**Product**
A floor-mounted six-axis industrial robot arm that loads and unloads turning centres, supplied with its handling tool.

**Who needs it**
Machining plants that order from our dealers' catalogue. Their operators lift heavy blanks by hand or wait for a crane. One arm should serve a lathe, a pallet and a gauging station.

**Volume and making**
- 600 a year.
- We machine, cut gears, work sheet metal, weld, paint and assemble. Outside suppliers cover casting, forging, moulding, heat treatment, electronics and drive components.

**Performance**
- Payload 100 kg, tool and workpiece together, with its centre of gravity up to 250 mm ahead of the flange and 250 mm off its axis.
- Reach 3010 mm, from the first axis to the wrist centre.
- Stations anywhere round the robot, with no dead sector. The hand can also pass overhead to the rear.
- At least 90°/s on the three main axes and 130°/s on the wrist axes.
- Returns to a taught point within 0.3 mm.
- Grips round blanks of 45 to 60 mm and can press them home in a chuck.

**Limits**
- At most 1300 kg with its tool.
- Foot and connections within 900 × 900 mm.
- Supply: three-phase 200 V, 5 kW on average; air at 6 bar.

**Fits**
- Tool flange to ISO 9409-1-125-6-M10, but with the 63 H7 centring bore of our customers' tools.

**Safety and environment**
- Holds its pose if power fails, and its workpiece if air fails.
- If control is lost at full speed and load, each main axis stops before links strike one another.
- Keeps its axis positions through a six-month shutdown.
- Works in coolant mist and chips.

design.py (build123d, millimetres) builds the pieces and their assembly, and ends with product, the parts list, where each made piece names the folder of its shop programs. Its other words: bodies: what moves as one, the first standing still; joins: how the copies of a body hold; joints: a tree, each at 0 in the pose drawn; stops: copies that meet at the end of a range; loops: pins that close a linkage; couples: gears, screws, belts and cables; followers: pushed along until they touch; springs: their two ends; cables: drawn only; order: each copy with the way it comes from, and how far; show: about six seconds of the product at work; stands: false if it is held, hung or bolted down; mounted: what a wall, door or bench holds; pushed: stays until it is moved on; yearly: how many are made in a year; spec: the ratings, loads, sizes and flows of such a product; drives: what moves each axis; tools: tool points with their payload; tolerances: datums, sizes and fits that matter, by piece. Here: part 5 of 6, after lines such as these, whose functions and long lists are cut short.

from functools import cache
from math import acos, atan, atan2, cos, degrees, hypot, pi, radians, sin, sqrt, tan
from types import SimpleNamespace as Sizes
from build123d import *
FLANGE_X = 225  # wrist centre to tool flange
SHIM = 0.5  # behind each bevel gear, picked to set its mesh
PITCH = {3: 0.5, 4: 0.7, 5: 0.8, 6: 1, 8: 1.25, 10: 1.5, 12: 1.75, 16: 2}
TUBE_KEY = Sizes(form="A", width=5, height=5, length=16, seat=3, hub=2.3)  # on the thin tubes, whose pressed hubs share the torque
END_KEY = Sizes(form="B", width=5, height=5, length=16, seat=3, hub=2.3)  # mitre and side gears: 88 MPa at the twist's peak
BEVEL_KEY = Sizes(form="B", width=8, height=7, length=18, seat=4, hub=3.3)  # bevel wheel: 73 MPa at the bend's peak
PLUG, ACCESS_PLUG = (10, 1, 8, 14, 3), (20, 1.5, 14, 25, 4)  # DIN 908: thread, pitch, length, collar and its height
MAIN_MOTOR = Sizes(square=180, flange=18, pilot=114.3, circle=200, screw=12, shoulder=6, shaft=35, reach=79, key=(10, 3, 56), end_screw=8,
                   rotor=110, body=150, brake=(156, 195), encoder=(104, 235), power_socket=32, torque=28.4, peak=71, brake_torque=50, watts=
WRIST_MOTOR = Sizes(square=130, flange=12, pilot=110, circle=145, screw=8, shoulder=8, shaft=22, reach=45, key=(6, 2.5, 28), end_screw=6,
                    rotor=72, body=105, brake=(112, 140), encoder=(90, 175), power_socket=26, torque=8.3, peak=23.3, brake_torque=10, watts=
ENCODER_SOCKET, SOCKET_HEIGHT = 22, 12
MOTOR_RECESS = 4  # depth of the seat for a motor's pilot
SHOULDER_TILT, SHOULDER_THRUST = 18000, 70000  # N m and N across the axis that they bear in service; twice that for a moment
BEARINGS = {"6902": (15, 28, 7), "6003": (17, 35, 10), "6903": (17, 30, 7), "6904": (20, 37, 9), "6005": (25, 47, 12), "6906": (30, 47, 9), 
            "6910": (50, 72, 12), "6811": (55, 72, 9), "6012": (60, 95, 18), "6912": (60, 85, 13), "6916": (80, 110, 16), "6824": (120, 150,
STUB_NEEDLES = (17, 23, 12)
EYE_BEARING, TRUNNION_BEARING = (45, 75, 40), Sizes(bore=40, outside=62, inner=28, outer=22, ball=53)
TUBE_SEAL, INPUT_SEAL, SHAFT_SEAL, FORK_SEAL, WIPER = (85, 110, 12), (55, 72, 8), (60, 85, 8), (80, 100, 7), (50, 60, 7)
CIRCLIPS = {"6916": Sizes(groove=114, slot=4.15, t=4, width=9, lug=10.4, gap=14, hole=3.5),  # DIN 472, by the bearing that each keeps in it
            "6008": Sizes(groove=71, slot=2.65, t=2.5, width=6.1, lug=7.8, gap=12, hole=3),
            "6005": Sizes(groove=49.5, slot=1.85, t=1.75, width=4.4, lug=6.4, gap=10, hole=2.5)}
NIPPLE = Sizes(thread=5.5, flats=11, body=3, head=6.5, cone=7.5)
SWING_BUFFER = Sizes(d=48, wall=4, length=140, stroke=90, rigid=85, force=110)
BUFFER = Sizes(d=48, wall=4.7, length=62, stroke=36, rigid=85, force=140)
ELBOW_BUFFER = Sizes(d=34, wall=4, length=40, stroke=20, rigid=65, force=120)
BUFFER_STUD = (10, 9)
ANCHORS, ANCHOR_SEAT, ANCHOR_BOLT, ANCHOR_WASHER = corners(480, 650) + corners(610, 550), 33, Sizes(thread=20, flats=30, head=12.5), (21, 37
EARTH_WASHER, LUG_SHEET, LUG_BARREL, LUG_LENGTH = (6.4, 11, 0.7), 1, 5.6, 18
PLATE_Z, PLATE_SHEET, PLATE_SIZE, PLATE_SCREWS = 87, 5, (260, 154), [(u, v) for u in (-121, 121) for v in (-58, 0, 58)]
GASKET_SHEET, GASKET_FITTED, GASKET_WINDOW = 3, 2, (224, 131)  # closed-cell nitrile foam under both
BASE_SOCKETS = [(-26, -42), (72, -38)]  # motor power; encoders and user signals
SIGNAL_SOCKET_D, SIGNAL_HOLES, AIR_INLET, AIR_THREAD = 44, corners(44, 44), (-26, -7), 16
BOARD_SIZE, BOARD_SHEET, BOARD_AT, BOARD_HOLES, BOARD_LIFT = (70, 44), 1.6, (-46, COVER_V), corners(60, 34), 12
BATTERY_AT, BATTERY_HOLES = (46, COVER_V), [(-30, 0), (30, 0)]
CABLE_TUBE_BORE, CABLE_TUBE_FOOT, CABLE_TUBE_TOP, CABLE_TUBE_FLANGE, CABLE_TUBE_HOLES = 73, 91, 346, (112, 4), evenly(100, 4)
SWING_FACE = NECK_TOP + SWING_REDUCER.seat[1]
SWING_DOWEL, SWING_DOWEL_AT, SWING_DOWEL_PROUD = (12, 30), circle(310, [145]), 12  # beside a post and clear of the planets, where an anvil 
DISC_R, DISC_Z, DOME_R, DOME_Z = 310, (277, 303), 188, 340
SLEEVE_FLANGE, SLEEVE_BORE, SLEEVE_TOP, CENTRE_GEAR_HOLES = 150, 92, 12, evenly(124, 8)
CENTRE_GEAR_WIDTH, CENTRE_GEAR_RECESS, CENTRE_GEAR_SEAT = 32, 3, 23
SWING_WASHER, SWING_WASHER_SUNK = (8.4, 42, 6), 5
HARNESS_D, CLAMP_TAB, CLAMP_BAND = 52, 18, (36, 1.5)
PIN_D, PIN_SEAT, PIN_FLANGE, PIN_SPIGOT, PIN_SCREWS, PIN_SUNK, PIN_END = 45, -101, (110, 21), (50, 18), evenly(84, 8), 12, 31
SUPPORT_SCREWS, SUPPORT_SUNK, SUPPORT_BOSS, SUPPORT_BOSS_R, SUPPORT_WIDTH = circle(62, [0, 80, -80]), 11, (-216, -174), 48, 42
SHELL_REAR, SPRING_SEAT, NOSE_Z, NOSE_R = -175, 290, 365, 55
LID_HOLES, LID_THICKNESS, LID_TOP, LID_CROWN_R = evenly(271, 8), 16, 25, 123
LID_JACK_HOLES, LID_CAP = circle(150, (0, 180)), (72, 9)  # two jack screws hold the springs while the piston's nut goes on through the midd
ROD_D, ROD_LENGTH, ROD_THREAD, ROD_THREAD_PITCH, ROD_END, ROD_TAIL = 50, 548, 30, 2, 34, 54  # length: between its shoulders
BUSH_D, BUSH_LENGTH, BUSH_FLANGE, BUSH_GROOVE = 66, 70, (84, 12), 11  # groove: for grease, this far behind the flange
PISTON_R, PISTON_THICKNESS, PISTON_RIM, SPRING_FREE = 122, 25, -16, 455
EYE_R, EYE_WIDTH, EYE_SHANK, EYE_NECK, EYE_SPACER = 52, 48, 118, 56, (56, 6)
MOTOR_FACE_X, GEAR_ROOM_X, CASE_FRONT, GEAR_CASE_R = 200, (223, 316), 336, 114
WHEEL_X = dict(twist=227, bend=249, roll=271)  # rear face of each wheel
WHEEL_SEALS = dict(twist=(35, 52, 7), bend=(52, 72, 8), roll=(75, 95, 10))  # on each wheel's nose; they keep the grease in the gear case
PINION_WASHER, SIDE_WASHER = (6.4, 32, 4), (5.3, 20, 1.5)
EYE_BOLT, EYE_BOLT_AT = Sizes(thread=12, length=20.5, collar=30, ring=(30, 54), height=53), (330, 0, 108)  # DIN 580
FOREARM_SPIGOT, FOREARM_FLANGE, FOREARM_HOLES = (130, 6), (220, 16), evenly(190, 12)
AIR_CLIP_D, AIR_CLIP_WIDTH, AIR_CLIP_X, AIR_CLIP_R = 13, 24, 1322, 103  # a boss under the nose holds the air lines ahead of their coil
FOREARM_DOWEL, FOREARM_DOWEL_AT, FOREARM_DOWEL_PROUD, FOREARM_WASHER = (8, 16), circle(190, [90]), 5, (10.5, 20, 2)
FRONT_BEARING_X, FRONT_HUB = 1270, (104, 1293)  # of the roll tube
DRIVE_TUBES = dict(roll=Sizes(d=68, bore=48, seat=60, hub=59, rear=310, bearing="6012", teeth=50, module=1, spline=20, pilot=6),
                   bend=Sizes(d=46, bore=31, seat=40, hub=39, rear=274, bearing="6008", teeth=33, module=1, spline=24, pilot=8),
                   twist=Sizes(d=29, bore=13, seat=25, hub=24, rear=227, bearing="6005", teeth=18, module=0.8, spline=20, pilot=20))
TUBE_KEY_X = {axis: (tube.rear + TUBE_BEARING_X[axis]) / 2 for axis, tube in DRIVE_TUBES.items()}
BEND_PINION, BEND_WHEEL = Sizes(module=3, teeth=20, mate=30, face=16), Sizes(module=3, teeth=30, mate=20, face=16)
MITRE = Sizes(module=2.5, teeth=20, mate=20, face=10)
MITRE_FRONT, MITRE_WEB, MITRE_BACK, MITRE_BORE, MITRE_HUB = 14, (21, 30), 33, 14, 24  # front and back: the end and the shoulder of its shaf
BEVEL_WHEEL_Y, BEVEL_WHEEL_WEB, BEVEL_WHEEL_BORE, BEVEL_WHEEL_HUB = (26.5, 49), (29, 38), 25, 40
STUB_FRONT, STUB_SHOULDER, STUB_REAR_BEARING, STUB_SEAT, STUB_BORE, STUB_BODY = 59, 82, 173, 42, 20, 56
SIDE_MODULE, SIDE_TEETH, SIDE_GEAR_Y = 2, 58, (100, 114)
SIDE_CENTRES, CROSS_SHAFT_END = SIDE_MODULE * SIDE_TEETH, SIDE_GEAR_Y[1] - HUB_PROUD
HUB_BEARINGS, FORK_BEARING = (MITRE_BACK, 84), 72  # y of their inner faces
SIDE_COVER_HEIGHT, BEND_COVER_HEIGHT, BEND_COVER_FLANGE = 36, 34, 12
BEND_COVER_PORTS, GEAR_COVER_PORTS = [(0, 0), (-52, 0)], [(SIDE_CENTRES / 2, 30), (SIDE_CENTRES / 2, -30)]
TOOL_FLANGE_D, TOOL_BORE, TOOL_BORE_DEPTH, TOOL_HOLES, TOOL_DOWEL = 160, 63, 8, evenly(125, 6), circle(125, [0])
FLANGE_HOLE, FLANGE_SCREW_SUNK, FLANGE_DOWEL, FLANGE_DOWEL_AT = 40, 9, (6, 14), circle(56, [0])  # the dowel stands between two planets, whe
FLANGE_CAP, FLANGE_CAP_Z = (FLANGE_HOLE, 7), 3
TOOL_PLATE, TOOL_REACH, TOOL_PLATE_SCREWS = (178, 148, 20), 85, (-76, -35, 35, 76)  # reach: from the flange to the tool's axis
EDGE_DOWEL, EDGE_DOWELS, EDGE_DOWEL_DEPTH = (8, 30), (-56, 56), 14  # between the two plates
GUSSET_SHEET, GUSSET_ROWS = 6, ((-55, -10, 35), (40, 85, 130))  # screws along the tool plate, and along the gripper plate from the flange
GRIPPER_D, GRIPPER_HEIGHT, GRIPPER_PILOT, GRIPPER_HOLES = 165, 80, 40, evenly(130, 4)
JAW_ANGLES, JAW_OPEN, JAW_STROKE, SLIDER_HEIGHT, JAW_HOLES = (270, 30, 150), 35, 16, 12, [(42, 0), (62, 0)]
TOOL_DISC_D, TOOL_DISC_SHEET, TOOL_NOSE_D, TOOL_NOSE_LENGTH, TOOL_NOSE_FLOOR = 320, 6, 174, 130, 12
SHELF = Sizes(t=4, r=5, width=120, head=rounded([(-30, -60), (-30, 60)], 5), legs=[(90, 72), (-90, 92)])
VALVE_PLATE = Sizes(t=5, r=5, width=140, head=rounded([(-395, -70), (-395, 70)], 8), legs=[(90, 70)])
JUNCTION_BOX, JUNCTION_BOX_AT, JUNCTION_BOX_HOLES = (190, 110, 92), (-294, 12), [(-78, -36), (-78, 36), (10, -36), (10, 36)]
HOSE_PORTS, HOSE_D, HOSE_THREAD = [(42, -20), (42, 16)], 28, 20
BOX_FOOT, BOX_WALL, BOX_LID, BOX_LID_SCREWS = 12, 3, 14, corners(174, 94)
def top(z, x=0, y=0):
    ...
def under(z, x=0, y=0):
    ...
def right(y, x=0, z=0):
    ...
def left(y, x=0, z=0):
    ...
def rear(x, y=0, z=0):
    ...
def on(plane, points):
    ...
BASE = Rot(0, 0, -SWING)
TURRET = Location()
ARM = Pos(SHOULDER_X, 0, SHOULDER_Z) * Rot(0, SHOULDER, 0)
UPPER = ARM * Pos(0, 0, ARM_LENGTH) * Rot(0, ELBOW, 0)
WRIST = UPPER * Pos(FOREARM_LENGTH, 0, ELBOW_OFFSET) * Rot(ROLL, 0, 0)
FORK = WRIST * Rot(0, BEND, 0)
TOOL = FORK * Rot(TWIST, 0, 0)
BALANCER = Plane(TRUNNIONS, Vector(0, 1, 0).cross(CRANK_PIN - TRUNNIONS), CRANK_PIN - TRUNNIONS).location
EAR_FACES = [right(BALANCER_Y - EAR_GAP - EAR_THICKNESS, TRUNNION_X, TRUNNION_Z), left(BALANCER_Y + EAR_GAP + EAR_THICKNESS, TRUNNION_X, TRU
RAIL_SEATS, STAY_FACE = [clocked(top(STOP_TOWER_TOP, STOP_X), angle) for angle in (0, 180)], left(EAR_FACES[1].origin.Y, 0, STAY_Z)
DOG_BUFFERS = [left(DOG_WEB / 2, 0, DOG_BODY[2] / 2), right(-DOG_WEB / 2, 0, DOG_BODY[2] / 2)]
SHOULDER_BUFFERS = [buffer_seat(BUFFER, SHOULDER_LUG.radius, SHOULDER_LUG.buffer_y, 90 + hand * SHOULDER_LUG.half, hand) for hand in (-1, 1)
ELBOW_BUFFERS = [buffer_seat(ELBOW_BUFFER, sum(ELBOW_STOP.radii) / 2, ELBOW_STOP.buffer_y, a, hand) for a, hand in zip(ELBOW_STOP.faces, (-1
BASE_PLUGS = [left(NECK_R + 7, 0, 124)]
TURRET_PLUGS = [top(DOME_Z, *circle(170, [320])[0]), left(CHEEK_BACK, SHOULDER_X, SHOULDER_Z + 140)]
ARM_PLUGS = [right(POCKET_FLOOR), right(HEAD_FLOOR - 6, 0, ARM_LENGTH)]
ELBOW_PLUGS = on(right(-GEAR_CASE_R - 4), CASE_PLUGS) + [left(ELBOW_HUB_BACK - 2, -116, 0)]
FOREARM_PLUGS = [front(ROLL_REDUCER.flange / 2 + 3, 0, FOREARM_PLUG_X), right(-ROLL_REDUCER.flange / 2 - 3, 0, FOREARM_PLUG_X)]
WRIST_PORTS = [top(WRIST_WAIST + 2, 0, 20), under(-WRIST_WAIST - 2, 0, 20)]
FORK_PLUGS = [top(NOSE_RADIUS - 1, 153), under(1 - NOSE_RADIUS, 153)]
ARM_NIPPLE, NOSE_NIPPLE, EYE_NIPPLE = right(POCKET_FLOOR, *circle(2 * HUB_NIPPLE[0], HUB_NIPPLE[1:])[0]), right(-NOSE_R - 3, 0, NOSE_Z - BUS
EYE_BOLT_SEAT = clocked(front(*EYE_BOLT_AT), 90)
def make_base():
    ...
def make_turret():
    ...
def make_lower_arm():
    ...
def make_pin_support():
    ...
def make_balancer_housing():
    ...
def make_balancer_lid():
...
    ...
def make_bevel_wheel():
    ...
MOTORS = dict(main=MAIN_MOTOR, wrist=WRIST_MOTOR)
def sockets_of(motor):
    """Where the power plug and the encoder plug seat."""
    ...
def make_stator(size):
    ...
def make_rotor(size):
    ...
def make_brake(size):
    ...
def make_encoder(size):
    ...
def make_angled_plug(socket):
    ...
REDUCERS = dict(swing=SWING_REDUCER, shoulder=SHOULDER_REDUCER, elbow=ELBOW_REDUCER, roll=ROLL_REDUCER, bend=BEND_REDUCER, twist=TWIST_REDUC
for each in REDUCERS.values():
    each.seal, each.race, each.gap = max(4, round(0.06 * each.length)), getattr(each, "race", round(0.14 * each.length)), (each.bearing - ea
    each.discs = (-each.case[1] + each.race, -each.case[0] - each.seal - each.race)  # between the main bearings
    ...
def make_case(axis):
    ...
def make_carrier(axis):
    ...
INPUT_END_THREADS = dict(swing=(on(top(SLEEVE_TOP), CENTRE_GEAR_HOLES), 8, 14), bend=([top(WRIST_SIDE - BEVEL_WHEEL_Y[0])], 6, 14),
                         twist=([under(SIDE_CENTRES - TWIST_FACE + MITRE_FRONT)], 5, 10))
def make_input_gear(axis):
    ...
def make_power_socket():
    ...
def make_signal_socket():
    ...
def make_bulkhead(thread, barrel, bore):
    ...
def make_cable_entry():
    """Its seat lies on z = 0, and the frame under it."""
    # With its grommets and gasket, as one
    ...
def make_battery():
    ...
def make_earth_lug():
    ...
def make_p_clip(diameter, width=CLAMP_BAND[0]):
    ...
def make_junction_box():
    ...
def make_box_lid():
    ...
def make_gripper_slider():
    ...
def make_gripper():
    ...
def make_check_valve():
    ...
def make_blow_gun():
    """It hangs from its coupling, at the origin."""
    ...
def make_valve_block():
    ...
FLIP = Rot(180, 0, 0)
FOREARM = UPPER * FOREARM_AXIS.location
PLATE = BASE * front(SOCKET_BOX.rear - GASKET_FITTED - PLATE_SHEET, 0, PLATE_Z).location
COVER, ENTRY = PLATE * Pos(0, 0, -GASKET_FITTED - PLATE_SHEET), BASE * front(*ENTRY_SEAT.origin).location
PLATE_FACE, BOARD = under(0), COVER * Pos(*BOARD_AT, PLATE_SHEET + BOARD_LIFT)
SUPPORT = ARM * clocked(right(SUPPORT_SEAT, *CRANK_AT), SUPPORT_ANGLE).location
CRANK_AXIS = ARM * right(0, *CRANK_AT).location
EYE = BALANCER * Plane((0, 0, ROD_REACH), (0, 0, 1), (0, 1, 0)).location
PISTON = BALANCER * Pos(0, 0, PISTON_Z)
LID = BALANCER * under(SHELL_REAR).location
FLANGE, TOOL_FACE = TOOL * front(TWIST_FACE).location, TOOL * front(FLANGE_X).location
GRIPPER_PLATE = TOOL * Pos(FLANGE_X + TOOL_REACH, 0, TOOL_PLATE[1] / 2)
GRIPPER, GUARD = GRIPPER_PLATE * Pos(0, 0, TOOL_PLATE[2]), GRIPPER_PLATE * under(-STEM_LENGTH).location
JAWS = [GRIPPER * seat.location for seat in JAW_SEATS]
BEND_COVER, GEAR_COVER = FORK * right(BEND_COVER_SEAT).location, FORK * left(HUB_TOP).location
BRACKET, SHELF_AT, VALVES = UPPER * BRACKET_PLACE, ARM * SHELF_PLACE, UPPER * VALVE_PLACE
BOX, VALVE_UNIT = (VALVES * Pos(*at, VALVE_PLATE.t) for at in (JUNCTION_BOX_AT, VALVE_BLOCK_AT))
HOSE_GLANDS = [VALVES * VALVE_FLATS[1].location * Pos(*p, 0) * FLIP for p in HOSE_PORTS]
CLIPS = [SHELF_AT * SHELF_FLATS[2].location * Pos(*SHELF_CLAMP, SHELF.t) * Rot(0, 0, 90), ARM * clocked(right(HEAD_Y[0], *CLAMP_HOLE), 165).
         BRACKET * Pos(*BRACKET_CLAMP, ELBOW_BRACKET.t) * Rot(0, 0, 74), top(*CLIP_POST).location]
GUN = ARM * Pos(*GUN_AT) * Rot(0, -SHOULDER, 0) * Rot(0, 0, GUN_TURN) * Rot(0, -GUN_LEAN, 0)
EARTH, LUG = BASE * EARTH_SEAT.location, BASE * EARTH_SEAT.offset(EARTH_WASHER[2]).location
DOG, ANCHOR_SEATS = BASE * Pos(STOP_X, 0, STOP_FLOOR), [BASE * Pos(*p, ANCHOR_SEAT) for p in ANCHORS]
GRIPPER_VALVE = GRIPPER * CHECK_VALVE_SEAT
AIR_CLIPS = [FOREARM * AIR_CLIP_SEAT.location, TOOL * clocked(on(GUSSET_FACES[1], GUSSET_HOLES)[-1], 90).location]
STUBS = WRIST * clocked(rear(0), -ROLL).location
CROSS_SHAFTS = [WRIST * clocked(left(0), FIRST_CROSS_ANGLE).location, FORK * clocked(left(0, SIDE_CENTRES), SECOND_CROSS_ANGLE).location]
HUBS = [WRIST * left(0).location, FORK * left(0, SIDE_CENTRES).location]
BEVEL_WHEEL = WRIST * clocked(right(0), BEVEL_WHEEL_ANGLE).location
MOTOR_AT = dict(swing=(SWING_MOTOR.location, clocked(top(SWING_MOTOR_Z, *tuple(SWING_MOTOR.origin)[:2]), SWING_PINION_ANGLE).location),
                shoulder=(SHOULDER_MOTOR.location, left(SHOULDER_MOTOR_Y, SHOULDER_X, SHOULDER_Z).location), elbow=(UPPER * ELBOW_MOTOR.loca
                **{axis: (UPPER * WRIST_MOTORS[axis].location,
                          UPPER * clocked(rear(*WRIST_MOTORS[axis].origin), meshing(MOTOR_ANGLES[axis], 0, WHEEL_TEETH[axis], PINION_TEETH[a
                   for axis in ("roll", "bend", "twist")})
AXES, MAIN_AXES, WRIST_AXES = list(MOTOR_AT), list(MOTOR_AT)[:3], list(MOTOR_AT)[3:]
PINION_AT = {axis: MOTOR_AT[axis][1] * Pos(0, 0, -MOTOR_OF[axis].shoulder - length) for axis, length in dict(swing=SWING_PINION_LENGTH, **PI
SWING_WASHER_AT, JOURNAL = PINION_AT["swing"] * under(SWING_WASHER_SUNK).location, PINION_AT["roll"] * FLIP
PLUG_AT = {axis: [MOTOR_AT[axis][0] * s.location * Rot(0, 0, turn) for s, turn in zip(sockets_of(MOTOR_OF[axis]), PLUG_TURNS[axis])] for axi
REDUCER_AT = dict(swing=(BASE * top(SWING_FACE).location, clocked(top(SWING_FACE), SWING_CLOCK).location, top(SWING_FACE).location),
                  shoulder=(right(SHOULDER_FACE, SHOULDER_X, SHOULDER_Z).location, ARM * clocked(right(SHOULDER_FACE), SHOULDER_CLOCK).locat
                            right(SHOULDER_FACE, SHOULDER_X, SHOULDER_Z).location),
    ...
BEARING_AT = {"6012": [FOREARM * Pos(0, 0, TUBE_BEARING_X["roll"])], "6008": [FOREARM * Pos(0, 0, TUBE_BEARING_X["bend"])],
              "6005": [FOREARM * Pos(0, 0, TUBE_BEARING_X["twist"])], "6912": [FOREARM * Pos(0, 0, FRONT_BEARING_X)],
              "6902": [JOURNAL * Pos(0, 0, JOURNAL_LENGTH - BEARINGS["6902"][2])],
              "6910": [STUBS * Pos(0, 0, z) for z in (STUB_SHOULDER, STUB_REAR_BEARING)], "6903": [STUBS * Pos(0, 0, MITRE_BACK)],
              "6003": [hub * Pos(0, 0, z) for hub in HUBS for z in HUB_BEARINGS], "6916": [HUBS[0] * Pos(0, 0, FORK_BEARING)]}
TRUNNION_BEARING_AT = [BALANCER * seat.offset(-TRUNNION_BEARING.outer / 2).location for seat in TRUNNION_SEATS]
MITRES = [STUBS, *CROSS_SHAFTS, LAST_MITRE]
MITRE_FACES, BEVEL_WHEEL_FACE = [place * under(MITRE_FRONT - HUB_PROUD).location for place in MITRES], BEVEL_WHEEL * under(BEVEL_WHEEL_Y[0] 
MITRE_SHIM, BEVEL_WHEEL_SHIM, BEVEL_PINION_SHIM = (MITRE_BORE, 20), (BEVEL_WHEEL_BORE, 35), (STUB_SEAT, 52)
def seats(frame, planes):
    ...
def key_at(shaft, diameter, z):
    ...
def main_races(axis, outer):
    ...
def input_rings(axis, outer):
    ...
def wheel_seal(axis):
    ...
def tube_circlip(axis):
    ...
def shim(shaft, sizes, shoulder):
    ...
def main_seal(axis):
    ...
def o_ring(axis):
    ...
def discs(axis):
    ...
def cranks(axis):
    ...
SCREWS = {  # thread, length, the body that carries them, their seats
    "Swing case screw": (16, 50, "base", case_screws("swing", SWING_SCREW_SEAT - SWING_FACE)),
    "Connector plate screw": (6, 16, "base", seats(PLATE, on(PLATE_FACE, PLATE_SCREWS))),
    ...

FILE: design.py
# Each grease room has two ports, so that fresh grease drives the old out.
GEAR_COVER_SEATS = seats(GEAR_COVER, on(top(SIDE_COVER_HEIGHT - 2), GEAR_COVER_PORTS))
GREASE_PLUGS = dict(base=seats(BASE, BASE_PLUGS), turret=seats(TURRET, TURRET_PLUGS), elbow=seats(UPPER, ELBOW_PLUGS) + seats(FOREARM, FOREARM_PLUGS),
                    wrist=seats(WRIST, WRIST_PORTS[1:]),
                    fork=seats(FORK, FORK_PLUGS) + seats(BEND_COVER, on(top(BEND_COVER_HEIGHT - 2), BEND_COVER_PORTS)) + GEAR_COVER_SEATS[1:])
NIPPLES = dict(arm=ARM * ARM_NIPPLE.location, balancer=BALANCER * NOSE_NIPPLE.location, rod=EYE * EYE_NIPPLE.location,
               wrist=WRIST * WRIST_PORTS[0].location, fork=GEAR_COVER_SEATS[0])
SWING_BUFFERS, BUFFERS, SMALL_BUFFERS = seats(DOG, DOG_BUFFERS), seats(ARM, SHOULDER_BUFFERS), seats(UPPER, ELBOW_BUFFERS)
CLIP_NUTS = [CLIPS[0] * under(-SHELF.t).location, CLIPS[2] * Pos(0, 0, 2 * CLAMP_BAND[1])]
FOREARM_WASHERS = seats(FOREARM, on(top(FOREARM_SCREW_SEAT), FOREARM_HOLES))


def screws(name):
    thread, length, _, places = SCREWS[name]
    return [place * make_screw(thread, length) for place in places]


if __name__ == "__main__":
    assembly = Compound(children=[
        BASE * make_base(),  # Base-1
        *[place * make_washer(*ANCHOR_WASHER) for place in ANCHOR_SEATS],  # Anchor washer
        *[place * Pos(0, 0, ANCHOR_WASHER[2]) * make_anchor_bolt() for place in ANCHOR_SEATS],  # Anchor bolt
        BASE * Pos(0, 0, CABLE_TUBE_FOOT) * make_cable_tube(),  # Cable tube-1
        *[BASE * end.location * make_guard_bush() for end in (under(CABLE_TUBE_FOOT), top(CABLE_TUBE_TOP))],  # Guard bush
        DOG * make_stop_dog(),  # Stop dog-1
        *[BASE * seat.location * make_stop_rail() for seat in RAIL_SEATS],  # Stop rail
        PLATE * make_connector_plate(),  # Connector plate-1
        PLATE * Pos(0, 0, PLATE_SHEET - (GASKET_SHEET - GASKET_FITTED) / 2) * make_plate_gasket(),  # Plate gasket-1
        COVER * make_battery_cover(),  # Battery cover-1
        COVER * Pos(0, 0, PLATE_SHEET - (GASKET_SHEET - GASKET_FITTED) / 2) * make_cover_gasket(),  # Cover gasket-1
        PLATE * on(PLATE_FACE, BASE_SOCKETS)[0].location * make_power_socket(),  # Power socket-1
        PLATE * on(PLATE_FACE, BASE_SOCKETS)[1].location * make_signal_socket(),  # Signal socket-1
        PLATE * under(0, *AIR_INLET).location * make_bulkhead(AIR_THREAD, 18, 7),  # Air inlet-1
        PLATE * Pos(*AIR_INLET, PLATE_SHEET) * make_nut(AIR_THREAD, 24, 8),  # Air inlet nut-1
        BOARD * make_battery_board(),  # Battery board-1
        *[BOARD * Pos(*p, -BOARD_LIFT) * make_standoff() for p in BOARD_HOLES],  # Standoff
        COVER * Pos(*BATTERY_AT, PLATE_SHEET) * make_battery(),  # Battery-1
        EARTH * make_washer(*EARTH_WASHER),  # Earth washer-1
        LUG * make_earth_lug(),  # Earth lug-1
        ENTRY * make_cable_entry(),  # Cable entry-1

        TURRET * make_turret(),  # Turret-1
        STAY_FACE.location * make_turret_stay(),  # Turret stay-1
        REDUCER_AT["swing"][1] * Pos(*SWING_DOWEL_AT[0], SWING_DOWEL_PROUD - SWING_DOWEL[1]) * make_dowel(*SWING_DOWEL),  # Swing dowel-1
        Pos(0, 0, SWING_FACE + SLEEVE_TOP - CENTRE_GEAR_RECESS) * make_centre_gear(),  # Centre gear-1
        PINION_AT["swing"] * make_swing_pinion(),  # Swing pinion-1
        SWING_WASHER_AT * make_washer(*SWING_WASHER),  # Swing end washer-1
        under(DOME_Z).location * make_lip_seal(*TUBE_SEAL),  # Cable tube seal-1
        *[MOTOR_AT[axis][0] * under(-MOTOR_RECESS - 1).location * make_lip_seal(*INPUT_SEAL) for axis in ("shoulder", "elbow")],  # Input seal
        *[place * make_buffer(SWING_BUFFER) for place in SWING_BUFFERS],  # Swing buffer
        *[place * make_buffer(BUFFER) for place in BUFFERS],  # Buffer
        *[place * make_buffer(ELBOW_BUFFER) for place in SMALL_BUFFERS],  # Elbow buffer

        ARM * make_lower_arm(),  # Lower arm-1
        *[place * make_screw_plug(*ACCESS_PLUG) for place in seats(ARM, ARM_PLUGS) + seats(LID, on(top(LID_TOP), LID_JACK_HOLES))],  # Access plug
        CRANK_AXIS * Pos(0, 0, -PIN_SEAT) * make_crank_pin(),  # Crank pin-1
        CRANK_AXIS * Pos(0, 0, -SUPPORT_BOSS[1] - EYE_SPACER[1]) * make_washer(PIN_D + 0.3, *EYE_SPACER),  # Eye spacer-1
        SUPPORT * make_pin_support(),  # Pin support-1

        BALANCER * make_balancer_housing(),  # Balancer housing-1
        LID * make_balancer_lid(),  # Balancer lid-1
        LID * Pos(0, 0, LID_TOP - LID_CAP[1]) * make_sealing_cap(*LID_CAP),  # Lid cap-1
        BALANCER * Pos(0, 0, NOSE_Z) * make_guide_bush(),  # Guide bush-1
        BALANCER * Pos(0, 0, NOSE_Z + BUSH_FLANGE[1] - WIPER[2]) * make_wiper(),  # Rod wiper-1
        PISTON * make_balancer_rod(),  # Balancer rod-1
        PISTON * make_piston(),  # Piston-1
        PISTON * under(-PISTON_THICKNESS).location * make_nut(ROD_THREAD, 46, 25.6),  # Piston nut-1
        EYE * make_rod_eye(),  # Rod eye-1
        PISTON * make_outer_spring(),  # Outer spring-1
        PISTON * make_inner_spring(),  # Inner spring-1
        *[ear.location * make_trunnion() for ear in EAR_FACES],  # Trunnion
        *[place * make_spherical_ring(False) for place in TRUNNION_BEARING_AT],  # Trunnion bearing inner ring
        *[place * make_spherical_ring(True) for place in TRUNNION_BEARING_AT],  # Trunnion bearing outer ring
        EYE * make_roller_ring(False),  # Eye bearing inner ring-1
        EYE * make_roller_ring(True),  # Eye bearing outer ring-1

        UPPER * make_elbow_housing(),  # Elbow housing-1
        UPPER * EYE_BOLT_SEAT.location * make_eye_bolt(),  # Eye bolt-1
        FOREARM * make_forearm(),  # Forearm-1
        FOREARM * Pos(*FOREARM_DOWEL_AT[0], CASE_FRONT + FOREARM_DOWEL_PROUD - FOREARM_DOWEL[1]) * make_dowel(*FOREARM_DOWEL),  # Forearm dowel-1
        *[place * make_washer(*FOREARM_WASHER) for place in FOREARM_WASHERS],  # Forearm washer
        FOREARM * under(FOREARM_REAR).location * make_bearing_retainer(),  # Bearing retainer-1
        PINION_AT["roll"] * make_roll_pinion(),  # Roll pinion-1
        PINION_AT["bend"] * make_bend_pinion(),  # Bend pinion-1
        PINION_AT["twist"] * make_twist_pinion(),  # Twist pinion-1
        *[PINION_AT[axis] * FLIP * make_washer(*PINION_WASHER) for axis in WRIST_AXES[1:]],  # Pinion washer
        JOURNAL * make_pinion_journal(),  # Pinion journal-1
        FOREARM * Pos(0, 0, WHEEL_X["roll"]) * make_roll_wheel(),  # Roll wheel-1
        FOREARM * Pos(0, 0, WHEEL_X["bend"]) * make_bend_wheel(),  # Bend wheel-1
        FOREARM * Pos(0, 0, WHEEL_X["twist"]) * make_twist_wheel(),  # Twist wheel-1
        FOREARM * Pos(0, 0, DRIVE_TUBES["roll"].rear) * make_roll_tube(),  # Roll tube-1
        FOREARM * Pos(0, 0, DRIVE_TUBES["bend"].rear) * make_bend_tube(),  # Bend tube-1
        FOREARM * Pos(0, 0, DRIVE_TUBES["twist"].rear) * make_twist_tube(),  # Twist tube-1
        *[key_at(FOREARM, DRIVE_TUBES[axis].hub, TUBE_KEY_X[axis]) * make_key(TUBE_KEY) for axis in WRIST_AXES],  # Wheel key
        tube_circlip("bend"),  # Bend circlip-1
        tube_circlip("twist"),  # Twist circlip-1
        FOREARM * Pos(0, 0, FRONT_HUB[1] - SHAFT_SEAL[2]) * make_lip_seal(*SHAFT_SEAL),  # Roll tube seal-1
        wheel_seal("roll"),  # Roll wheel seal-1
        wheel_seal("bend"),  # Bend wheel seal-1
        wheel_seal("twist"),  # Twist wheel seal-1
        FOREARM * Pos(0, 0, DRIVE_TUBES["twist"].rear) * make_tube_plug(),  # Tube plug-1

        WRIST * make_wrist_base(),  # Wrist base-1
        STUBS * make_bend_stub(),  # Bend stub-1
        STUBS * make_twist_stub(),  # Twist stub-1
        STUBS * make_bevel_pinion(),  # Bevel pinion-1
        key_at(STUBS, STUB_SEAT, (STUB_FRONT + STUB_SHOULDER) / 2) * make_key(TUBE_KEY),  # Bevel pinion key-1
        shim(STUBS, BEVEL_PINION_SHIM, STUB_SHOULDER),  # Bevel pinion shim-1
        BEVEL_WHEEL * make_bevel_wheel(),  # Bevel wheel-1

        key_at(BEVEL_WHEEL, BEVEL_WHEEL_BORE, BEVEL_WHEEL_Y[0] + BEVEL_KEY.length / 2) * make_key(BEVEL_KEY),  # Bevel wheel key-1
        BEVEL_WHEEL_FACE * make_washer(*PINION_WASHER),  # Bevel wheel washer-1
        shim(BEVEL_WHEEL, BEVEL_WHEEL_SHIM, BEVEL_WHEEL_Y[1]),  # Bevel wheel shim-1
        *[place * make_mitre_gear() for place in MITRES],  # Mitre gear
        *[key_at(place, MITRE_BORE, MITRE_FRONT + END_KEY.length / 2) * make_key(END_KEY) for place in MITRES],  # Mitre key
        *[face * make_washer(*SIDE_WASHER) for face in MITRE_FACES],  # Mitre washer
        *[shim(place, MITRE_SHIM, MITRE_BACK) for place in MITRES],  # Mitre shim
        STUBS * Pos(0, 0, STUB_NEEDLES_Z) * make_needle_cup(),  # Needle bearing HK1712 cup-1
        STUBS * Pos(0, 0, STUB_NEEDLES_Z) * make_needles(),  # Needle bearing HK1712 needles-1
        FORK * make_wrist_fork(),  # Wrist fork-1
        *[hub * make_bearing_hub() for hub in HUBS],  # Bearing hub
        *[place * make_cross_shaft() for place in CROSS_SHAFTS],  # Cross shaft
        *[place * make_side_gear() for place in CROSS_SHAFTS],  # Side gear
        *[key_at(place, MITRE_BORE, CROSS_SHAFT_END - END_KEY.length / 2) * make_key(END_KEY) for place in CROSS_SHAFTS],  # Side gear key
        *[place * Pos(0, 0, SIDE_GEAR_Y[1]) * make_washer(*SIDE_WASHER) for place in CROSS_SHAFTS],  # Side gear washer
        HUBS[0] * Pos(0, 0, FORK_BEARING - FORK_SEAL[2] - 1) * make_lip_seal(*FORK_SEAL),  # Fork seal-1
        FORK * left(FORK_BEARING + BEARINGS["6916"][2]).location * make_circlip("6916"),  # Fork circlip-1
        BEND_COVER * make_bend_cover(),  # Bend cover-1
        GEAR_COVER * make_gear_cover(),  # Gear cover-1
        FLANGE * make_tool_flange(),  # Tool flange-1
        FLANGE * Pos(0, 0, FLANGE_CAP_Z) * make_sealing_cap(*FLANGE_CAP),  # Flange cap-1
        FLANGE * Pos(*FLANGE_DOWEL_AT[0], -FLANGE_DOWEL[1] / 2) * make_dowel(*FLANGE_DOWEL),  # Flange dowel-1
        TOOL_FACE * Pos(*TOOL_DOWEL[0], -12) * make_dowel(10, 30),  # Tool dowel-1
        TOOL_FACE * make_tool_plate(),  # Tool plate-1
        GRIPPER_PLATE * make_gripper_plate(),  # Gripper plate-1
        *[GRIPPER_PLATE * Pos(*p, 1 - EDGE_DOWEL_DEPTH) * make_dowel(*EDGE_DOWEL) for p in GRIPPER_PLATE_DOWELS],  # Edge dowel
        *[TOOL * right(y, FLANGE_X).location * make_tool_gusset() for y in (-TOOL_PLATE[0] / 2, TOOL_PLATE[0] / 2 + GUSSET_SHEET)],  # Tool gusset
        GRIPPER * make_gripper(),  # Gripper-1
        GRIPPER_VALVE * make_check_valve(),  # Gripper check valve-1
        *[place * make_gripper_slider() for place in JAWS],  # Gripper slider
        *[place * make_jaw() for place in JAWS],  # Jaw
        GUARD * FLIP * make_pusher_stem(),  # Pusher stem-1
        GUARD * make_tool_disc(),  # Tool disc-1
        GUARD * Pos(0, 0, TOOL_DISC_SHEET) * make_tool_nose(),  # Tool nose-1
        GUARD * Pos(0, 0, TOOL_DISC_SHEET + TOOL_NOSE_LENGTH) * make_nose_plate(),  # Nose plate-1

        SHELF_AT * make_harness_shelf(),  # Harness shelf-1
        BRACKET * make_elbow_bracket(),  # Elbow bracket-1
        *[place * make_p_clip(HARNESS_D) for place in CLIPS],  # Harness clip
        *[place * make_p_clip(AIR_CLIP_D, AIR_CLIP_WIDTH) for place in AIR_CLIPS],  # Air line clip
        *[place * make_nut(8, 13, 9.2) for place in CLIP_NUTS],  # Clip nut
        GUN * make_blow_gun(),  # Blow gun-1
        VALVES * make_valve_plate(),  # Valve plate-1
        BOX * make_junction_box(),  # Junction box-1
        BOX * Pos(0, 0, JUNCTION_BOX[2] - BOX_LID) * make_box_lid(),  # Junction box lid-1
        VALVE_UNIT * make_valve_block(),  # Valve block-1
        *[place * make_bulkhead(HOSE_THREAD, HOSE_D + 4, 14) for place in HOSE_GLANDS],  # Hose gland
        *[place * under(-VALVE_PLATE.t).location * make_nut(HOSE_THREAD, 30, 10) for place in HOSE_GLANDS],  # Hose gland nut
        *[place * make_screw_plug(*PLUG) for places in GREASE_PLUGS.values() for place in places],  # Grease plug
        *[place * make_grease_nipple() for place in NIPPLES.values()],  # Grease nipple

        *[MOTOR_AT[axis][0] * make_stator("main") for axis in MAIN_AXES],  # Main motor stator
        *[MOTOR_AT[axis][1] * make_rotor("main") for axis in MAIN_AXES],  # Main motor rotor
        *[MOTOR_AT[axis][0] * make_brake("main") for axis in MAIN_AXES],  # Main motor brake
        *[MOTOR_AT[axis][0] * make_encoder("main") for axis in MAIN_AXES],  # Main motor encoder
        *[PLUG_AT[axis][0] * make_angled_plug(MAIN_MOTOR.power_socket) for axis in MAIN_AXES],  # Main power plug
        *[MOTOR_AT[axis][0] * make_stator("wrist") for axis in WRIST_AXES],  # Wrist motor stator
        *[MOTOR_AT[axis][1] * make_rotor("wrist") for axis in WRIST_AXES],  # Wrist motor rotor
        *[MOTOR_AT[axis][0] * make_brake("wrist") for axis in WRIST_AXES],  # Wrist motor brake
        *[MOTOR_AT[axis][0] * make_encoder("wrist") for axis in WRIST_AXES],  # Wrist motor encoder
        *[PLUG_AT[axis][0] * make_angled_plug(WRIST_MOTOR.power_socket) for axis in WRIST_AXES],  # Wrist power plug
        *[PLUG_AT[axis][1] * make_angled_plug(ENCODER_SOCKET) for axis in AXES],  # Encoder plug

        REDUCER_AT["swing"][0] * make_case("swing"),  # Swing reducer case-1
        REDUCER_AT["swing"][1] * make_carrier("swing"),  # Swing reducer carrier-1
        REDUCER_AT["swing"][2] * make_input_gear("swing"),  # Swing reducer input gear-1
        *input_rings("swing", False),  # Swing reducer input bearing inner ring
        *input_rings("swing", True),  # Swing reducer input bearing outer ring
        *discs("swing"),  # Swing reducer disc
        *cranks("swing"),  # Swing reducer crank
        *main_races("swing", True),  # Swing reducer outer race
        *main_races("swing", False),  # Swing reducer inner race
        main_seal("swing"),  # Swing reducer seal-1
        o_ring("swing"),  # Swing O-ring-1
        REDUCER_AT["shoulder"][0] * make_case("shoulder"),  # Shoulder reducer case-1
        REDUCER_AT["shoulder"][1] * make_carrier("shoulder"),  # Shoulder reducer carrier-1
        REDUCER_AT["shoulder"][2] * make_input_gear("shoulder"),  # Shoulder reducer input gear-1
        *discs("shoulder"),  # Shoulder reducer disc
        *cranks("shoulder"),  # Shoulder reducer crank
        *main_races("shoulder", True),  # Shoulder reducer outer race
        *main_races("shoulder", False),  # Shoulder reducer inner race
        main_seal("shoulder"),  # Shoulder reducer seal-1
        o_ring("shoulder"),  # Shoulder O-ring-1
        REDUCER_AT["elbow"][0] * make_case("elbow"),  # Elbow reducer case-1
        REDUCER_AT["elbow"][1] * make_carrier("elbow"),  # Elbow reducer carrier-1
        REDUCER_AT["elbow"][2] * make_input_gear("elbow"),  # Elbow reducer input gear-1
        *discs("elbow"),  # Elbow reducer disc
        *cranks("elbow"),  # Elbow reducer crank
        *main_races("elbow", True),  # Elbow reducer outer race
        *main_races("elbow", False),  # Elbow reducer inner race
        main_seal("elbow"),  # Elbow reducer seal-1
        o_ring("elbow"),  # Elbow O-ring-1
        REDUCER_AT["roll"][0] * make_case("roll"),  # Roll reducer case-1
        REDUCER_AT["roll"][1] * make_carrier("roll"),  # Roll reducer carrier-1
        REDUCER_AT["roll"][2] * make_input_gear("roll"),  # Roll reducer input gear-1
        *input_rings("roll", False),  # Roll reducer input bearing inner ring
        *input_rings("roll", True),  # Roll reducer input bearing outer ring
        *discs("roll"),  # Roll reducer disc
        *cranks("roll"),  # Roll reducer crank
        *main_races("roll", True),  # Roll reducer outer race
        *main_races("roll", False),  # Roll reducer inner race
        main_seal("roll"),  # Roll reducer seal-1
        o_ring("roll"),  # Roll O-ring-1
        REDUCER_AT["bend"][0] * make_case("bend"),  # Bend reducer case-1
        REDUCER_AT["bend"][1] * make_carrier("bend"),  # Bend reducer carrier-1
        REDUCER_AT["bend"][2] * make_input_gear("bend"),  # Bend reducer input gear-1
        *input_rings("bend", False),  # Bend reducer input bearing inner ring
        *input_rings("bend", True),  # Bend reducer input bearing outer ring
        *discs("bend"),  # Bend reducer disc
        *cranks("bend"),  # Bend reducer crank
        *main_races("bend", True),  # Bend reducer outer race
        *main_races("bend", False),  # Bend reducer inner race
        main_seal("bend"),  # Bend reducer seal-1
        o_ring("bend"),  # Bend O-ring-1
        REDUCER_AT["twist"][0] * make_case("twist"),  # Twist reducer case-1
        REDUCER_AT["twist"][1] * make_carrier("twist"),  # Twist reducer carrier-1
        REDUCER_AT["twist"][2] * make_input_gear("twist"),  # Twist reducer input gear-1
        *input_rings("twist", False),  # Twist reducer input bearing inner ring
        *input_rings("twist", True),  # Twist reducer input bearing outer ring
        *discs("twist"),  # Twist reducer disc
        *cranks("twist"),  # Twist reducer crank
        *main_races("twist", True),  # Twist reducer outer race
        *main_races("twist", False),  # Twist reducer inner race
        main_seal("twist"),  # Twist reducer seal-1
        o_ring("twist"),  # Twist O-ring-1

        *[place * make_inner_ring("6012") for place in BEARING_AT["6012"]],  # Bearing 6012 inner ring
        *[place * make_outer_ring("6012") for place in BEARING_AT["6012"]],  # Bearing 6012 outer ring
        *[place * make_inner_ring("6008") for place in BEARING_AT["6008"]],  # Bearing 6008 inner ring
        *[place * make_outer_ring("6008") for place in BEARING_AT["6008"]],  # Bearing 6008 outer ring
        *[place * make_inner_ring("6005") for place in BEARING_AT["6005"]],  # Bearing 6005 inner ring
        *[place * make_outer_ring("6005") for place in BEARING_AT["6005"]],  # Bearing 6005 outer ring
        *[place * make_inner_ring("6910") for place in BEARING_AT["6910"]],  # Bearing 6910 inner ring
        *[place * make_outer_ring("6910") for place in BEARING_AT["6910"]],  # Bearing 6910 outer ring
        *[place * make_inner_ring("6903") for place in BEARING_AT["6903"]],  # Bearing 6903 inner ring
        *[place * make_outer_ring("6903") for place in BEARING_AT["6903"]],  # Bearing 6903 outer ring
        *[place * make_inner_ring("6003") for place in BEARING_AT["6003"]],  # Bearing 6003 inner ring
        *[place * make_outer_ring("6003") for place in BEARING_AT["6003"]],  # Bearing 6003 outer ring
        *[place * make_inner_ring("6916") for place in BEARING_AT["6916"]],  # Bearing 6916 inner ring
        *[place * make_outer_ring("6916") for place in BEARING_AT["6916"]],  # Bearing 6916 outer ring
        *[place * make_inner_ring("6912") for place in BEARING_AT["6912"]],  # Bearing 6912 inner ring
        *[place * make_outer_ring("6912") for place in BEARING_AT["6912"]],  # Bearing 6912 outer ring
        *[place * make_inner_ring("6902") for place in BEARING_AT["6902"]],  # Bearing 6902 inner ring
        *[place * make_outer_ring("6902") for place in BEARING_AT["6902"]],  # Bearing 6902 outer ring

        *screws("Swing case screw"),  # Swing case screw
        *screws("Connector plate screw"),  # Connector plate screw
        *screws("Battery cover screw"),  # Battery cover screw
        *screws("Socket screw"),  # Socket screw
        *screws("Battery screw"),  # Battery screw
        *screws("Standoff screw"),  # Standoff screw
        *screws("Board screw"),  # Board screw
        *screws("Cable tube screw, thread lock"),  # Cable tube screw, thread lock
        *screws("Earth screw"),  # Earth screw
        *screws("Cable entry screw"),  # Cable entry screw
        *screws("Stop rail screw"),  # Stop rail screw
        *screws("Stay screw"),  # Stay screw
        *screws("Turret clip screw, thread lock"),  # Turret clip screw, thread lock
        *screws("Centre gear screw"),  # Centre gear screw
        *screws("Turret screw"),  # Turret screw
        *screws("Swing motor screw"),  # Swing motor screw
        *screws("Swing end screw"),  # Swing end screw
        *screws("Shoulder case screw"),  # Shoulder case screw
        *screws("Shoulder motor screw"),  # Shoulder motor screw
        *screws("Shoulder end screw"),  # Shoulder end screw
        *screws("Arm hub screw"),  # Arm hub screw
        *screws("Arm head screw"),  # Arm head screw
        *screws("Crank pin screw, thread lock"),  # Crank pin screw, thread lock
        *screws("Pin support screw"),  # Pin support screw
        *screws("Lid screw"),  # Lid screw
        *screws("Near trunnion screw"),  # Near trunnion screw
        *screws("Far trunnion screw"),  # Far trunnion screw
        *screws("Elbow case screw"),  # Elbow case screw
        *screws("Elbow motor screw"),  # Elbow motor screw
        *screws("Elbow end screw"),  # Elbow end screw
        *screws("Forearm screw"),  # Forearm screw
        *screws("Retainer screw, thread lock"),  # Retainer screw, thread lock
        *screws("Wrist motor screw"),  # Wrist motor screw
        *screws("Roll end screw"),  # Roll end screw
        *screws("Bend end screw"),  # Bend end screw
        *screws("Twist end screw"),  # Twist end screw
        *screws("Roll case screw"),  # Roll case screw
        *screws("Roll carrier screw"),  # Roll carrier screw
        *screws("Bend carrier screw"),  # Bend carrier screw
        *screws("Bend cover screw"),  # Bend cover screw
        *screws("First hub screw"),  # First hub screw
        *screws("Second hub screw"),  # Second hub screw
        *screws("First side gear screw, thread lock"),  # First side gear screw, thread lock
        *screws("Second side gear screw, thread lock"),  # Second side gear screw, thread lock
        *screws("Mitre screw, thread lock"),  # Mitre screw, thread lock
        *screws("Bevel wheel screw, thread lock"),  # Bevel wheel screw, thread lock
        *screws("Gear cover screw"),  # Gear cover screw
        *screws("Twist case screw"),  # Twist case screw
        *screws("Flange screw"),  # Flange screw
        *screws("Tool screw"),  # Tool screw
        *screws("Gripper plate screw"),  # Gripper plate screw
        *screws("Near gusset screw"),  # Near gusset screw
        *screws("Far gusset screw"),  # Far gusset screw
        *screws("Tool clip screw, thread lock"),  # Tool clip screw, thread lock
        *screws("Forearm clip screw, thread lock"),  # Forearm clip screw, thread lock
        *screws("Gripper screw"),  # Gripper screw
        *screws("Jaw screw"),  # Jaw screw
        *screws("Nose screw"),  # Nose screw
        *screws("Nose plate screw, thread lock"),  # Nose plate screw, thread lock
        *screws("Shelf screw, thread lock"),  # Shelf screw, thread lock
        *screws("Lower clip screw"),  # Lower clip screw
        *screws("Upper clip screw, thread lock"),  # Upper clip screw, thread lock
        *screws("Elbow clip screw"),  # Elbow clip screw
        *screws("Bracket screw, thread lock"),  # Bracket screw, thread lock
        *screws("Valve plate screw, thread lock"),  # Valve plate screw, thread lock
        *screws("Box screw"),  # Box screw
        *screws("Box lid screw"),  # Box lid screw
        *screws("Valve block screw"),  # Valve block screw
    ])


# ================================================================ pieces
PAINT, PRIMER, STEEL, ZINC, BLACK = "dark grey paint", "#806a58 paint", "bright steel", "zinc steel", "blackened steel"
IRON, ALUMINIUM, GEAR_STEEL, SHAFT_STEEL, TUBE_STEEL, SHEET_STEEL = "ductile iron", "aluminium A356", "case-hardening steel 16MnCr5", "alloy steel 42CrMo4", "steel C45", "mild steel S235"
LIGHT_BAR = "aluminium 6061-T6"
MADE = {(IRON, PAINT): ["Base", "Turret", "Lower arm", "Pin support", "Balancer housing", "Balancer lid", "Piston", "Rod eye", "Wrist base"],
        (ALUMINIUM, PAINT): ["Elbow housing", "Forearm", "Wrist fork", "Bend cover", "Gear cover"],
        (GEAR_STEEL, STEEL): ["Centre gear", "Swing pinion", "Roll pinion", "Bend pinion", "Twist pinion", "Roll wheel",
                              "Bend wheel", "Twist wheel", "Side gear", "Twist stub"],
        (GEAR_STEEL, BLACK): ["Trunnion"],
        (SHAFT_STEEL, STEEL): ["Bend stub", "Cross shaft", "Pinion journal", "Crank pin"],
        (SHAFT_STEEL, BLACK): ["Stop dog"],
        (SHAFT_STEEL, "chrome"): ["Balancer rod"],
        (TUBE_STEEL, STEEL): ["Cable tube", "Roll tube", "Bend tube", "Twist tube", "Bearing hub", "Bearing retainer", "Tool flange"],
        (LIGHT_BAR, "black paint"): ["Tool nose"],
        (LIGHT_BAR, "aluminium"): ["Tool plate", "Gripper plate", "Jaw", "Nose plate"],
        (SHEET_STEEL, PAINT): ["Connector plate", "Battery cover", "Harness shelf", "Elbow bracket", "Valve plate", "Tool gusset"],
        (SHEET_STEEL, PRIMER): ["Tool disc"],
        ("structural steel S355", PAINT): ["Stop rail", "Turret stay"],
        ("foam", "black rubber"): ["Plate gasket", "Cover gasket"],
        (TUBE_STEEL, PRIMER): ["Pusher stem"],
        ("phosphor bronze", "bronze"): ["Guide bush"],
        ("spring steel", BLACK): ["Outer spring", "Inner spring"],
        ("FR4", "#1d6b3a plastic"): ["Battery board"]}


def thread(male, d, start, end, pitch=None):
    return {"male": male, "d": d, "pitch": pitch or PITCH[d], "from": list(start), "to": list(end)}


def tapped_holes(planes, d, depth, pitch=None):
    return [thread(False, d, p.origin, p.offset(-depth).origin, pitch) for p in planes]


def socket_thread(plane, d):
    return thread(True, d, plane.origin, plane.offset(SOCKET_HEIGHT).origin, 1.5)


def bought(name, grams, material="steel", finish=STEEL, threads=None):
    return {"bought": name, "grams": round(grams, 1), "material": material, "finish": finish, **({"threads": threads} if threads else {})}


def lip_seal(shaft, outside, width, compound="NBR"):
    """FKM where the lip runs faster than 4 m/s."""
    return bought(f"rotary shaft seal {shaft} x {outside} x {width}, type A, {compound.lower()}", (outside ** 2 - shaft ** 2) * width / 580, f"rubber {compound}", "black rubber")


def shim_ring(bore, outside):
    return bought(f"shim ring DIN988 {bore} x {outside} x {SHIM}, steel", (outside ** 2 - bore ** 2) * SHIM / 162)


def screw_plug(d, pitch, length, *_):
    return bought(f"screw plug DIN908 M{d}x{pitch}, steel, hexagon socket {d // 2}", d * d * length / 120,
                  finish=BLACK, threads=[thread(True, d, (0, 0, 0), (0, 0, -length), pitch)])


def feather_key(key):
    ends = "round" if key.form == "A" else "square"
    return bought(f"feather key {key.width} x {key.height} x {key.length} with {ends} ends, C45", key.width * key.height * key.length / 130)


def circlip(bearing):
    clip = CIRCLIPS[bearing]
    return bought(f"bore circlip DIN 472 {BEARINGS[bearing][1]} x {clip.t}, groove {clip.groove} x {clip.slot}", clip.groove * clip.width * clip.t / 60, "spring steel", BLACK)


def crash_buffer(b):
    return bought(f"crash buffer {b.d} x {b.length}, folding steel tube, single use, rigid to {b.rigid} kN, {b.force * b.stroke} J over {b.stroke} mm, with stud M{BUFFER_STUD[0]}",
                  b.d * b.wall * b.length / 35, finish=BLACK, threads=[thread(True, BUFFER_STUD[0], (0, 0, 0), (0, 0, -BUFFER_STUD[1]))])


def motor_pieces(size):
    m = MOTORS[size]
    name = (f"AC servomotor 200 V {m.watts} W continuous, {m.torque} N m rated at {m.amps[0]} A and {m.peak} peak at {m.amps[1]} A, wound for 4000 rpm, "
            f"rated torque up to 3700 rpm in intermittent duty, flange {m.square}, with FKM shaft seal, 24 V holding brake of {m.brake_torque} N m and absolute encoder")
    power, signal = sockets_of(m)
    return {f"{size.title()} motor stator": bought(name, 560 * m.kg, finish=PAINT, threads=[socket_thread(power, m.power_socket)]),
            f"{size.title()} motor rotor": bought(name, 250 * m.kg, threads=tapped_holes([under(-m.reach)], m.end_screw, 2.5 * m.end_screw)),
            f"{size.title()} motor brake": bought(name, 160 * m.kg, finish=PAINT),
            f"{size.title()} motor encoder": bought(name, 30 * m.kg, "aluminium", PAINT, [socket_thread(signal, ENCODER_SOCKET)]),
            f"{size.title()} power plug": angled_plug(f"motor and brake, 6 poles, 630 V {m.amps[1]} A", m.power_socket)}


def angled_plug(use, d):
    return bought(f"keyed angled circular plug M{d} for {use}", d * d / 8, "aluminium", PAINT, tapped_holes([under(0)], d, SOCKET_HEIGHT, 1.5))


def ring_grams(size):
    bore, outside, width = BEARINGS[size]
    return {part: share * (outside ** 2 - bore ** 2) * width / 240 for part, share in (("inner", 0.35), ("outer", 0.65))}


def reducer_pieces(axis):
    r = REDUCERS[axis]
    name = f"two-stage cycloidal reducer {r.ratio}:1, {r.peak} N m at peak, flange {r.flange}, with main bearings, seal and input gear" + f" on two ball bearings {r.input}" * bool(r.input)
    name += f", the main bearings with tapered rollers for {SHOULDER_TILT} N m of tilt and {SHOULDER_THRUST} N across" * (axis == "shoulder")
    threads = {"case": tapped_holes(on(under(-r.seat[1]), r.case_holes), r.case_screw, r.seat[1] - r.seat[0]) * (axis == "shoulder"),
               "carrier": tapped_holes(on(Plane.XY, r.holes), r.screw, r.tapped) * (not r.pilot),
               "input gear": tapped_holes(*INPUT_END_THREADS[axis]) if axis in INPUT_END_THREADS else None}
    shares = {"case": 270, "carrier": 360, "input gear": 14, "disc": 120, "crank": 18, "outer race": 18, "inner race": 11}  # grams in each kg
    rings = ring_grams(r.input) if r.input else {}
    return {f"{axis.title()} reducer seal": bought(name, 4 * r.kg, "rubber", "black rubber"), f"{axis.title()} O-ring": {"bought": "ORING {}x{}".format(*r.o_ring)},
            **{f"{axis.title()} reducer input bearing {part} ring": bought(name, grams) for part, grams in rings.items()},
            **{f"{axis.title()} reducer {part}": bought(name, share * r.kg, finish=PAINT if part == "case" else STEEL, threads=threads.get(part)) for part, share in shares.items()}}


def bearing_pieces(size):
    name = "deep groove ball bearing {}, {} x {} x {}, sealed, clearance C3".format(size, *BEARINGS[size])
    return {f"Bearing {size} {part} ring": bought(name, grams) for part, grams in ring_grams(size).items()}


def bevel_gear(gear, grams):
    return bought(f"straight bevel gear, module {gear.module}, {gear.teeth} teeth to run with {gear.mate}, case-hardened, bored and keyed", grams)


def bulkhead(name, d, finish):
    return bought(f"{name} M{d}x1.5", 2.5 * d, "brass", finish, [thread(True, d, (0, 0, 0), (0, 0, -16), 1.5)])


PIECES = {name: {"folder": name.lower().replace(" ", "_"), "material": material, "finish": finish} for (material, finish), names in MADE.items() for name in names}
PIECES["Balancer rod"]["threads"] = [thread(True, ROD_THREAD, (0, 0, a), (0, 0, b),
                                            ROD_THREAD_PITCH) for a, b in ((-ROD_TAIL, 1 - PISTON_THICKNESS), (ROD_LENGTH + 4, ROD_LENGTH + ROD_END))]
PIECES["Rod eye"]["threads"] = tapped_holes([rear(-EYE_SHANK)], ROD_THREAD, ROD_END + 4, ROD_THREAD_PITCH)
# These hold by friction or take a crash: class 12.9, tightened by torque on degreased faces, and set with thread lock
STRONG_SCREWS = ("Swing case screw", "Turret screw", "Stay screw", "Stop rail screw", "Shoulder case screw", "Arm hub screw", "Crank pin screw, thread lock", "Arm head screw",
                 "Elbow case screw", "Roll case screw", "Roll carrier screw", "Bend carrier screw", "Twist case screw", "Flange screw")
PIECES |= {name: {"bought": f"ISO4762 M{d}x{length}" + " 12.9, thread lock" * (name in STRONG_SCREWS), "finish": BLACK} for name, (d, length, *_) in SCREWS.items()}
for pieces in (*map(motor_pieces, MOTORS), *map(reducer_pieces, AXES), *map(bearing_pieces, BEARING_AT)):
    PIECES |= pieces
GRIPPER_NAME = f"three-finger centric gripper, pneumatic, {GRIPPER_D} across, {JAW_STROKE} mm a jaw at 6 bar, with closing spring, centring sleeves and pilot check valve"
UNITS = {  # the other bearings: name, the grams of each piece, then the pieces that turn with the shaft and with the housing
    "HK1712": ("needle roller bearing {} x {} x {} in a drawn cup".format(*STUB_NEEDLES), (6.5, 6.5), "Needle bearing HK1712 needles", "Needle bearing HK1712 cup"),
    "eye": ("double row cylindrical roller bearing NNF 5009, {} x {} x {}, full complement, sealed, with grease groove".format(*EYE_BEARING), (215, 465),
            "Eye bearing inner ring", "Eye bearing outer ring"),
    "trunnion": ("spherical plain bearing GE 40, {0.bore} x {0.outside} x {0.inner}, with PTFE fabric, sealed, maintenance-free".format(TRUNNION_BEARING), (150, 160),
                 "Trunnion bearing inner ring", "Trunnion bearing outer ring")}
PIECES |= {piece: bought(name, grams) for name, masses, *pieces in UNITS.values() for piece, grams in zip(pieces, masses)}
PIECES |= {
    "Encoder plug": angled_plug("encoder, 10 poles", ENCODER_SOCKET),
    "Power socket": bought("keyed modular bulkhead socket, size 24 B, six modules of 4 + 2 poles, 690 V 40 A, 100 A peak, IP65 with its gasket", 480, "aluminium", BLACK),
    "Signal socket": bought("keyed flange socket, 61 poles, 50 V 3 A, IP65 with its gasket", 180, "aluminium", BLACK),
    "Air inlet": bulkhead("bulkhead union for 8 mm air line, with sealing ring,", AIR_THREAD, "brass"), "Air inlet nut": {"bought": f"ISO4035 M{AIR_THREAD}x1.5"},
    "Hose gland": bulkhead("hose gland", HOSE_THREAD, BLACK), "Hose gland nut": {"bought": f"ISO4035 M{HOSE_THREAD}x1.5"},
    "Standoff": bought(f"brass spacer M3 x {BOARD_LIFT}, hexagonal, tapped through", 1.8, "brass", "brass", tapped_holes([under(0), top(BOARD_LIFT)], 3, BOARD_LIFT / 2)),
    "Battery": bought("primary lithium battery pack 3.6 V 8 Ah with fuse, flanged case, lead and keyed plug", 85, "ABS", "black plastic"),
    "Swing end washer": bought("shaft end washer M8, 42 x 6, hardened steel", 63, finish=BLACK),

    **dict.fromkeys(("Pinion washer", "Bevel wheel washer"), bought("shaft end washer M6, 32 x 4, hardened steel", 24, finish=BLACK)),
    **dict.fromkeys(("Side gear washer", "Mitre washer"), bought("penny washer M5, 20 x 1.5, zinc steel", 3.4, finish=ZINC)),
    "Eye spacer": bought(f"spacer ring {PIN_D} x {EYE_SPACER[0]} x {EYE_SPACER[1]}, hardened steel", 40),
    "Mitre shim": shim_ring(*MITRE_SHIM), "Bevel wheel shim": shim_ring(*BEVEL_WHEEL_SHIM), "Bevel pinion shim": shim_ring(*BEVEL_PINION_SHIM),
    "Forearm washer": {"bought": "ISO7089 M10"},
    "Anchor bolt": bought(f"floor anchor M{ANCHOR_BOLT.thread} with hexagon head, class 8.8", 165, finish=ZINC), "Anchor washer": {"bought": f"ISO7089 M{ANCHOR_BOLT.thread}"},
    "Fork circlip": circlip("6916"), "Bend circlip": circlip("6008"), "Twist circlip": circlip("6005"),
    "Lid cap": bought("sealing cap {} x {}, nbr on a steel cup".format(*LID_CAP), 35, "rubber NBR", "black rubber"),
    "Flange cap": bought("sealing cap {} x {}, nbr on a steel cup".format(*FLANGE_CAP), 11, "rubber NBR", "black rubber"),
    "Rod wiper": bought("rod wiper {} x {} x {}, nbr".format(*WIPER), 7, "rubber NBR", "black rubber"),
    "Guard bush": bought(f"flanged cable guard bush for a {CABLE_TUBE_BORE} bore, polyurethane", 30, "TPU", "black rubber"),
    "Tube plug": bought(f"sealing plug for a {DRIVE_TUBES['twist'].bore} bore, nbr", 2.5, "rubber NBR", "black rubber"),
    "Eye bolt": bought(f"eye bolt DIN580 M{EYE_BOLT.thread}, 340 kg, steel C15E, zinc-plated", 163, finish=ZINC,
                       threads=[thread(True, EYE_BOLT.thread, (0, 0, 0), (0, 0, -EYE_BOLT.length))]),
    "Grease nipple": bought("grease nipple M10x1, DIN 71412 A, straight", 6.1, finish=ZINC, threads=[thread(True, PLUG[0], (0, 0, 0), (0, 0, -NIPPLE.thread), PLUG[1])]),
    "Cable tube seal": lip_seal(*TUBE_SEAL), "Input seal": lip_seal(*INPUT_SEAL, "FKM"), "Roll tube seal": lip_seal(*SHAFT_SEAL, "FKM"), "Fork seal": lip_seal(*FORK_SEAL),
    **{f"{axis.title()} wheel seal": lip_seal(*sizes, "FKM") for axis, sizes in WHEEL_SEALS.items()},
    "Swing buffer": crash_buffer(SWING_BUFFER), "Buffer": crash_buffer(BUFFER), "Elbow buffer": crash_buffer(ELBOW_BUFFER),
    "Grease plug": screw_plug(*PLUG), "Access plug": screw_plug(*ACCESS_PLUG),
    "Piston nut": bought(f"hexagon nut ISO8673 M{ROD_THREAD}x{ROD_THREAD_PITCH}, class 10, set with thread lock", 230,
                         finish=ZINC, threads=tapped_holes([under(0)], ROD_THREAD, 25.6, ROD_THREAD_PITCH)),
    "Wheel key": feather_key(TUBE_KEY), "Bevel pinion key": feather_key(TUBE_KEY), "Side gear key": feather_key(END_KEY), "Mitre key": feather_key(END_KEY),
    "Bevel wheel key": feather_key(BEVEL_KEY),
    "Bevel pinion": bevel_gear(BEND_PINION, 540), "Bevel wheel": bevel_gear(BEND_WHEEL, 540), "Mitre gear": bevel_gear(MITRE, 100),
    "Gripper": bought(GRIPPER_NAME, 4000, "aluminium", "#7d7654 paint", tapped_holes(on(under(0), GRIPPER_HOLES), 10, 18)),
    "Gripper slider": bought(GRIPPER_NAME, 540, threads=tapped_holes(on(Plane.XY, JAW_HOLES), 10, 18)),
    "Gripper check valve": bought(GRIPPER_NAME, 70, "aluminium", "#7d7654 paint"),
    "Tool dowel": {"bought": "ISO2338 10x30"}, "Clip nut": {"bought": "ISO7040 M8"},
    **{name: {"bought": "ISO2338 {}x{}".format(*sizes)} for name, sizes in (("Swing dowel", SWING_DOWEL), ("Forearm dowel", FOREARM_DOWEL),
                                                                            ("Flange dowel", FLANGE_DOWEL), ("Edge dowel", EDGE_DOWEL))},
    "Harness clip": bought(f"P-clip {HARNESS_D} x {CLAMP_BAND[0]}, M8, zinc steel", 95, finish=ZINC),
    "Air line clip": bought(f"P-clip {AIR_CLIP_D} x {AIR_CLIP_WIDTH}, M8, zinc steel", 30, finish=ZINC),
    "Cable entry": bought("split cable entry frame, size 24 B, IP65, with gasket and strain-relieving grommets for 14 cables", 130, "PA6-GF30", "black plastic"),
    "Earth lug": bought("crimp ring terminal M6, 4-6 mm2, tinned copper", 2, "copper"),
    "Earth washer": bought("serrated lock washer DIN6798 A 6.4, zinc steel", 0.4, finish=ZINC),
    "Junction box": bought("junction box 190 x 110 x 92, IP65, with terminal strip and three glands", 420, "ABS", "#dcdad2 plastic",
                           tapped_holes(on(top(JUNCTION_BOX[2] - BOX_LID), BOX_LID_SCREWS), 4, 12)),
    "Blow gun": bought("air blow gun with lever valve, quick coupling and 6 mm nozzle", 160, "POM", "#4a55a0 plastic"),
    "Junction box lid": bought("lid for junction box 190 x 110, with gasket", 120, "ABS", "#dcdad2 plastic"),
    "Valve block": bought("manifold of five 5/2 solenoid valves, 24 V 1 W, with non-return valve, pressure switch, silencers, push-in fittings and plugs in the spare ports",
                          900, "aluminium", "#dcdad2 plastic"),
}

# ================================================================ bodies, joins and joints
COUNTS = {name: len(places) for name, (*_, places) in SCREWS.items()} | {
    "Standoff": 4, "Jaw": 3, "Gripper slider": 3, "Stop rail": 2, "Swing buffer": 2, "Elbow buffer": 2, "Trunnion": 2, "Hose gland": 2, "Hose gland nut": 2, "Guard bush": 2, "Edge dowel": 2,
    "Tool gusset": 2, "Forearm washer": len(FOREARM_WASHERS), "Anchor bolt": len(ANCHORS), "Anchor washer": len(ANCHORS)}
COUNTS |= {f"{axis.title()} reducer {part}": 3 if part == "crank" else 2 for axis in AXES
           for part in ("disc", "crank", "outer race", "inner race", "input bearing inner ring", "input bearing outer ring")}


def copies(*names):
    """A name without a number stands for all its copies."""
    return [copy for name in names for copy in ([name] if name.rpartition("-")[2].isdigit() else [f"{name}-{n + 1}" for n in range(COUNTS.get(name, 1))])]


def reducer(axis, *parts):
    return copies(*[name for part in parts or (*CASE, *CARRIER, *INPUT) if (name := f"{axis.title()} reducer {part}") in PIECES])


def motor(axis, *parts):
    size, number = "Main" if axis in MAIN_AXES else "Wrist", AXES.index(axis) % 3 + 1
    return [f"{size} motor {part}-{number}" for part in parts or (*STATOR, "rotor")]


def mitre(n):
    return [f"Mitre {part}-{n}" for part in ("shim", "key", "gear", "washer", "screw, thread lock")]


def plugs(axis):
    return [motor(axis, "stator")[0].replace("motor stator", "power plug"), f"Encoder plug-{AXES.index(axis) + 1}"]


def inner(size, *numbers):
    return [f"Bearing {size} inner ring-{n}" if size in BEARINGS else f"{UNITS[size][2]}-{n}" for n in numbers or (1,)]


def outer(size, *numbers):
    return [f"Bearing {size} outer ring-{n}" if size in BEARINGS else f"{UNITS[size][3]}-{n}" for n in numbers or (1,)]
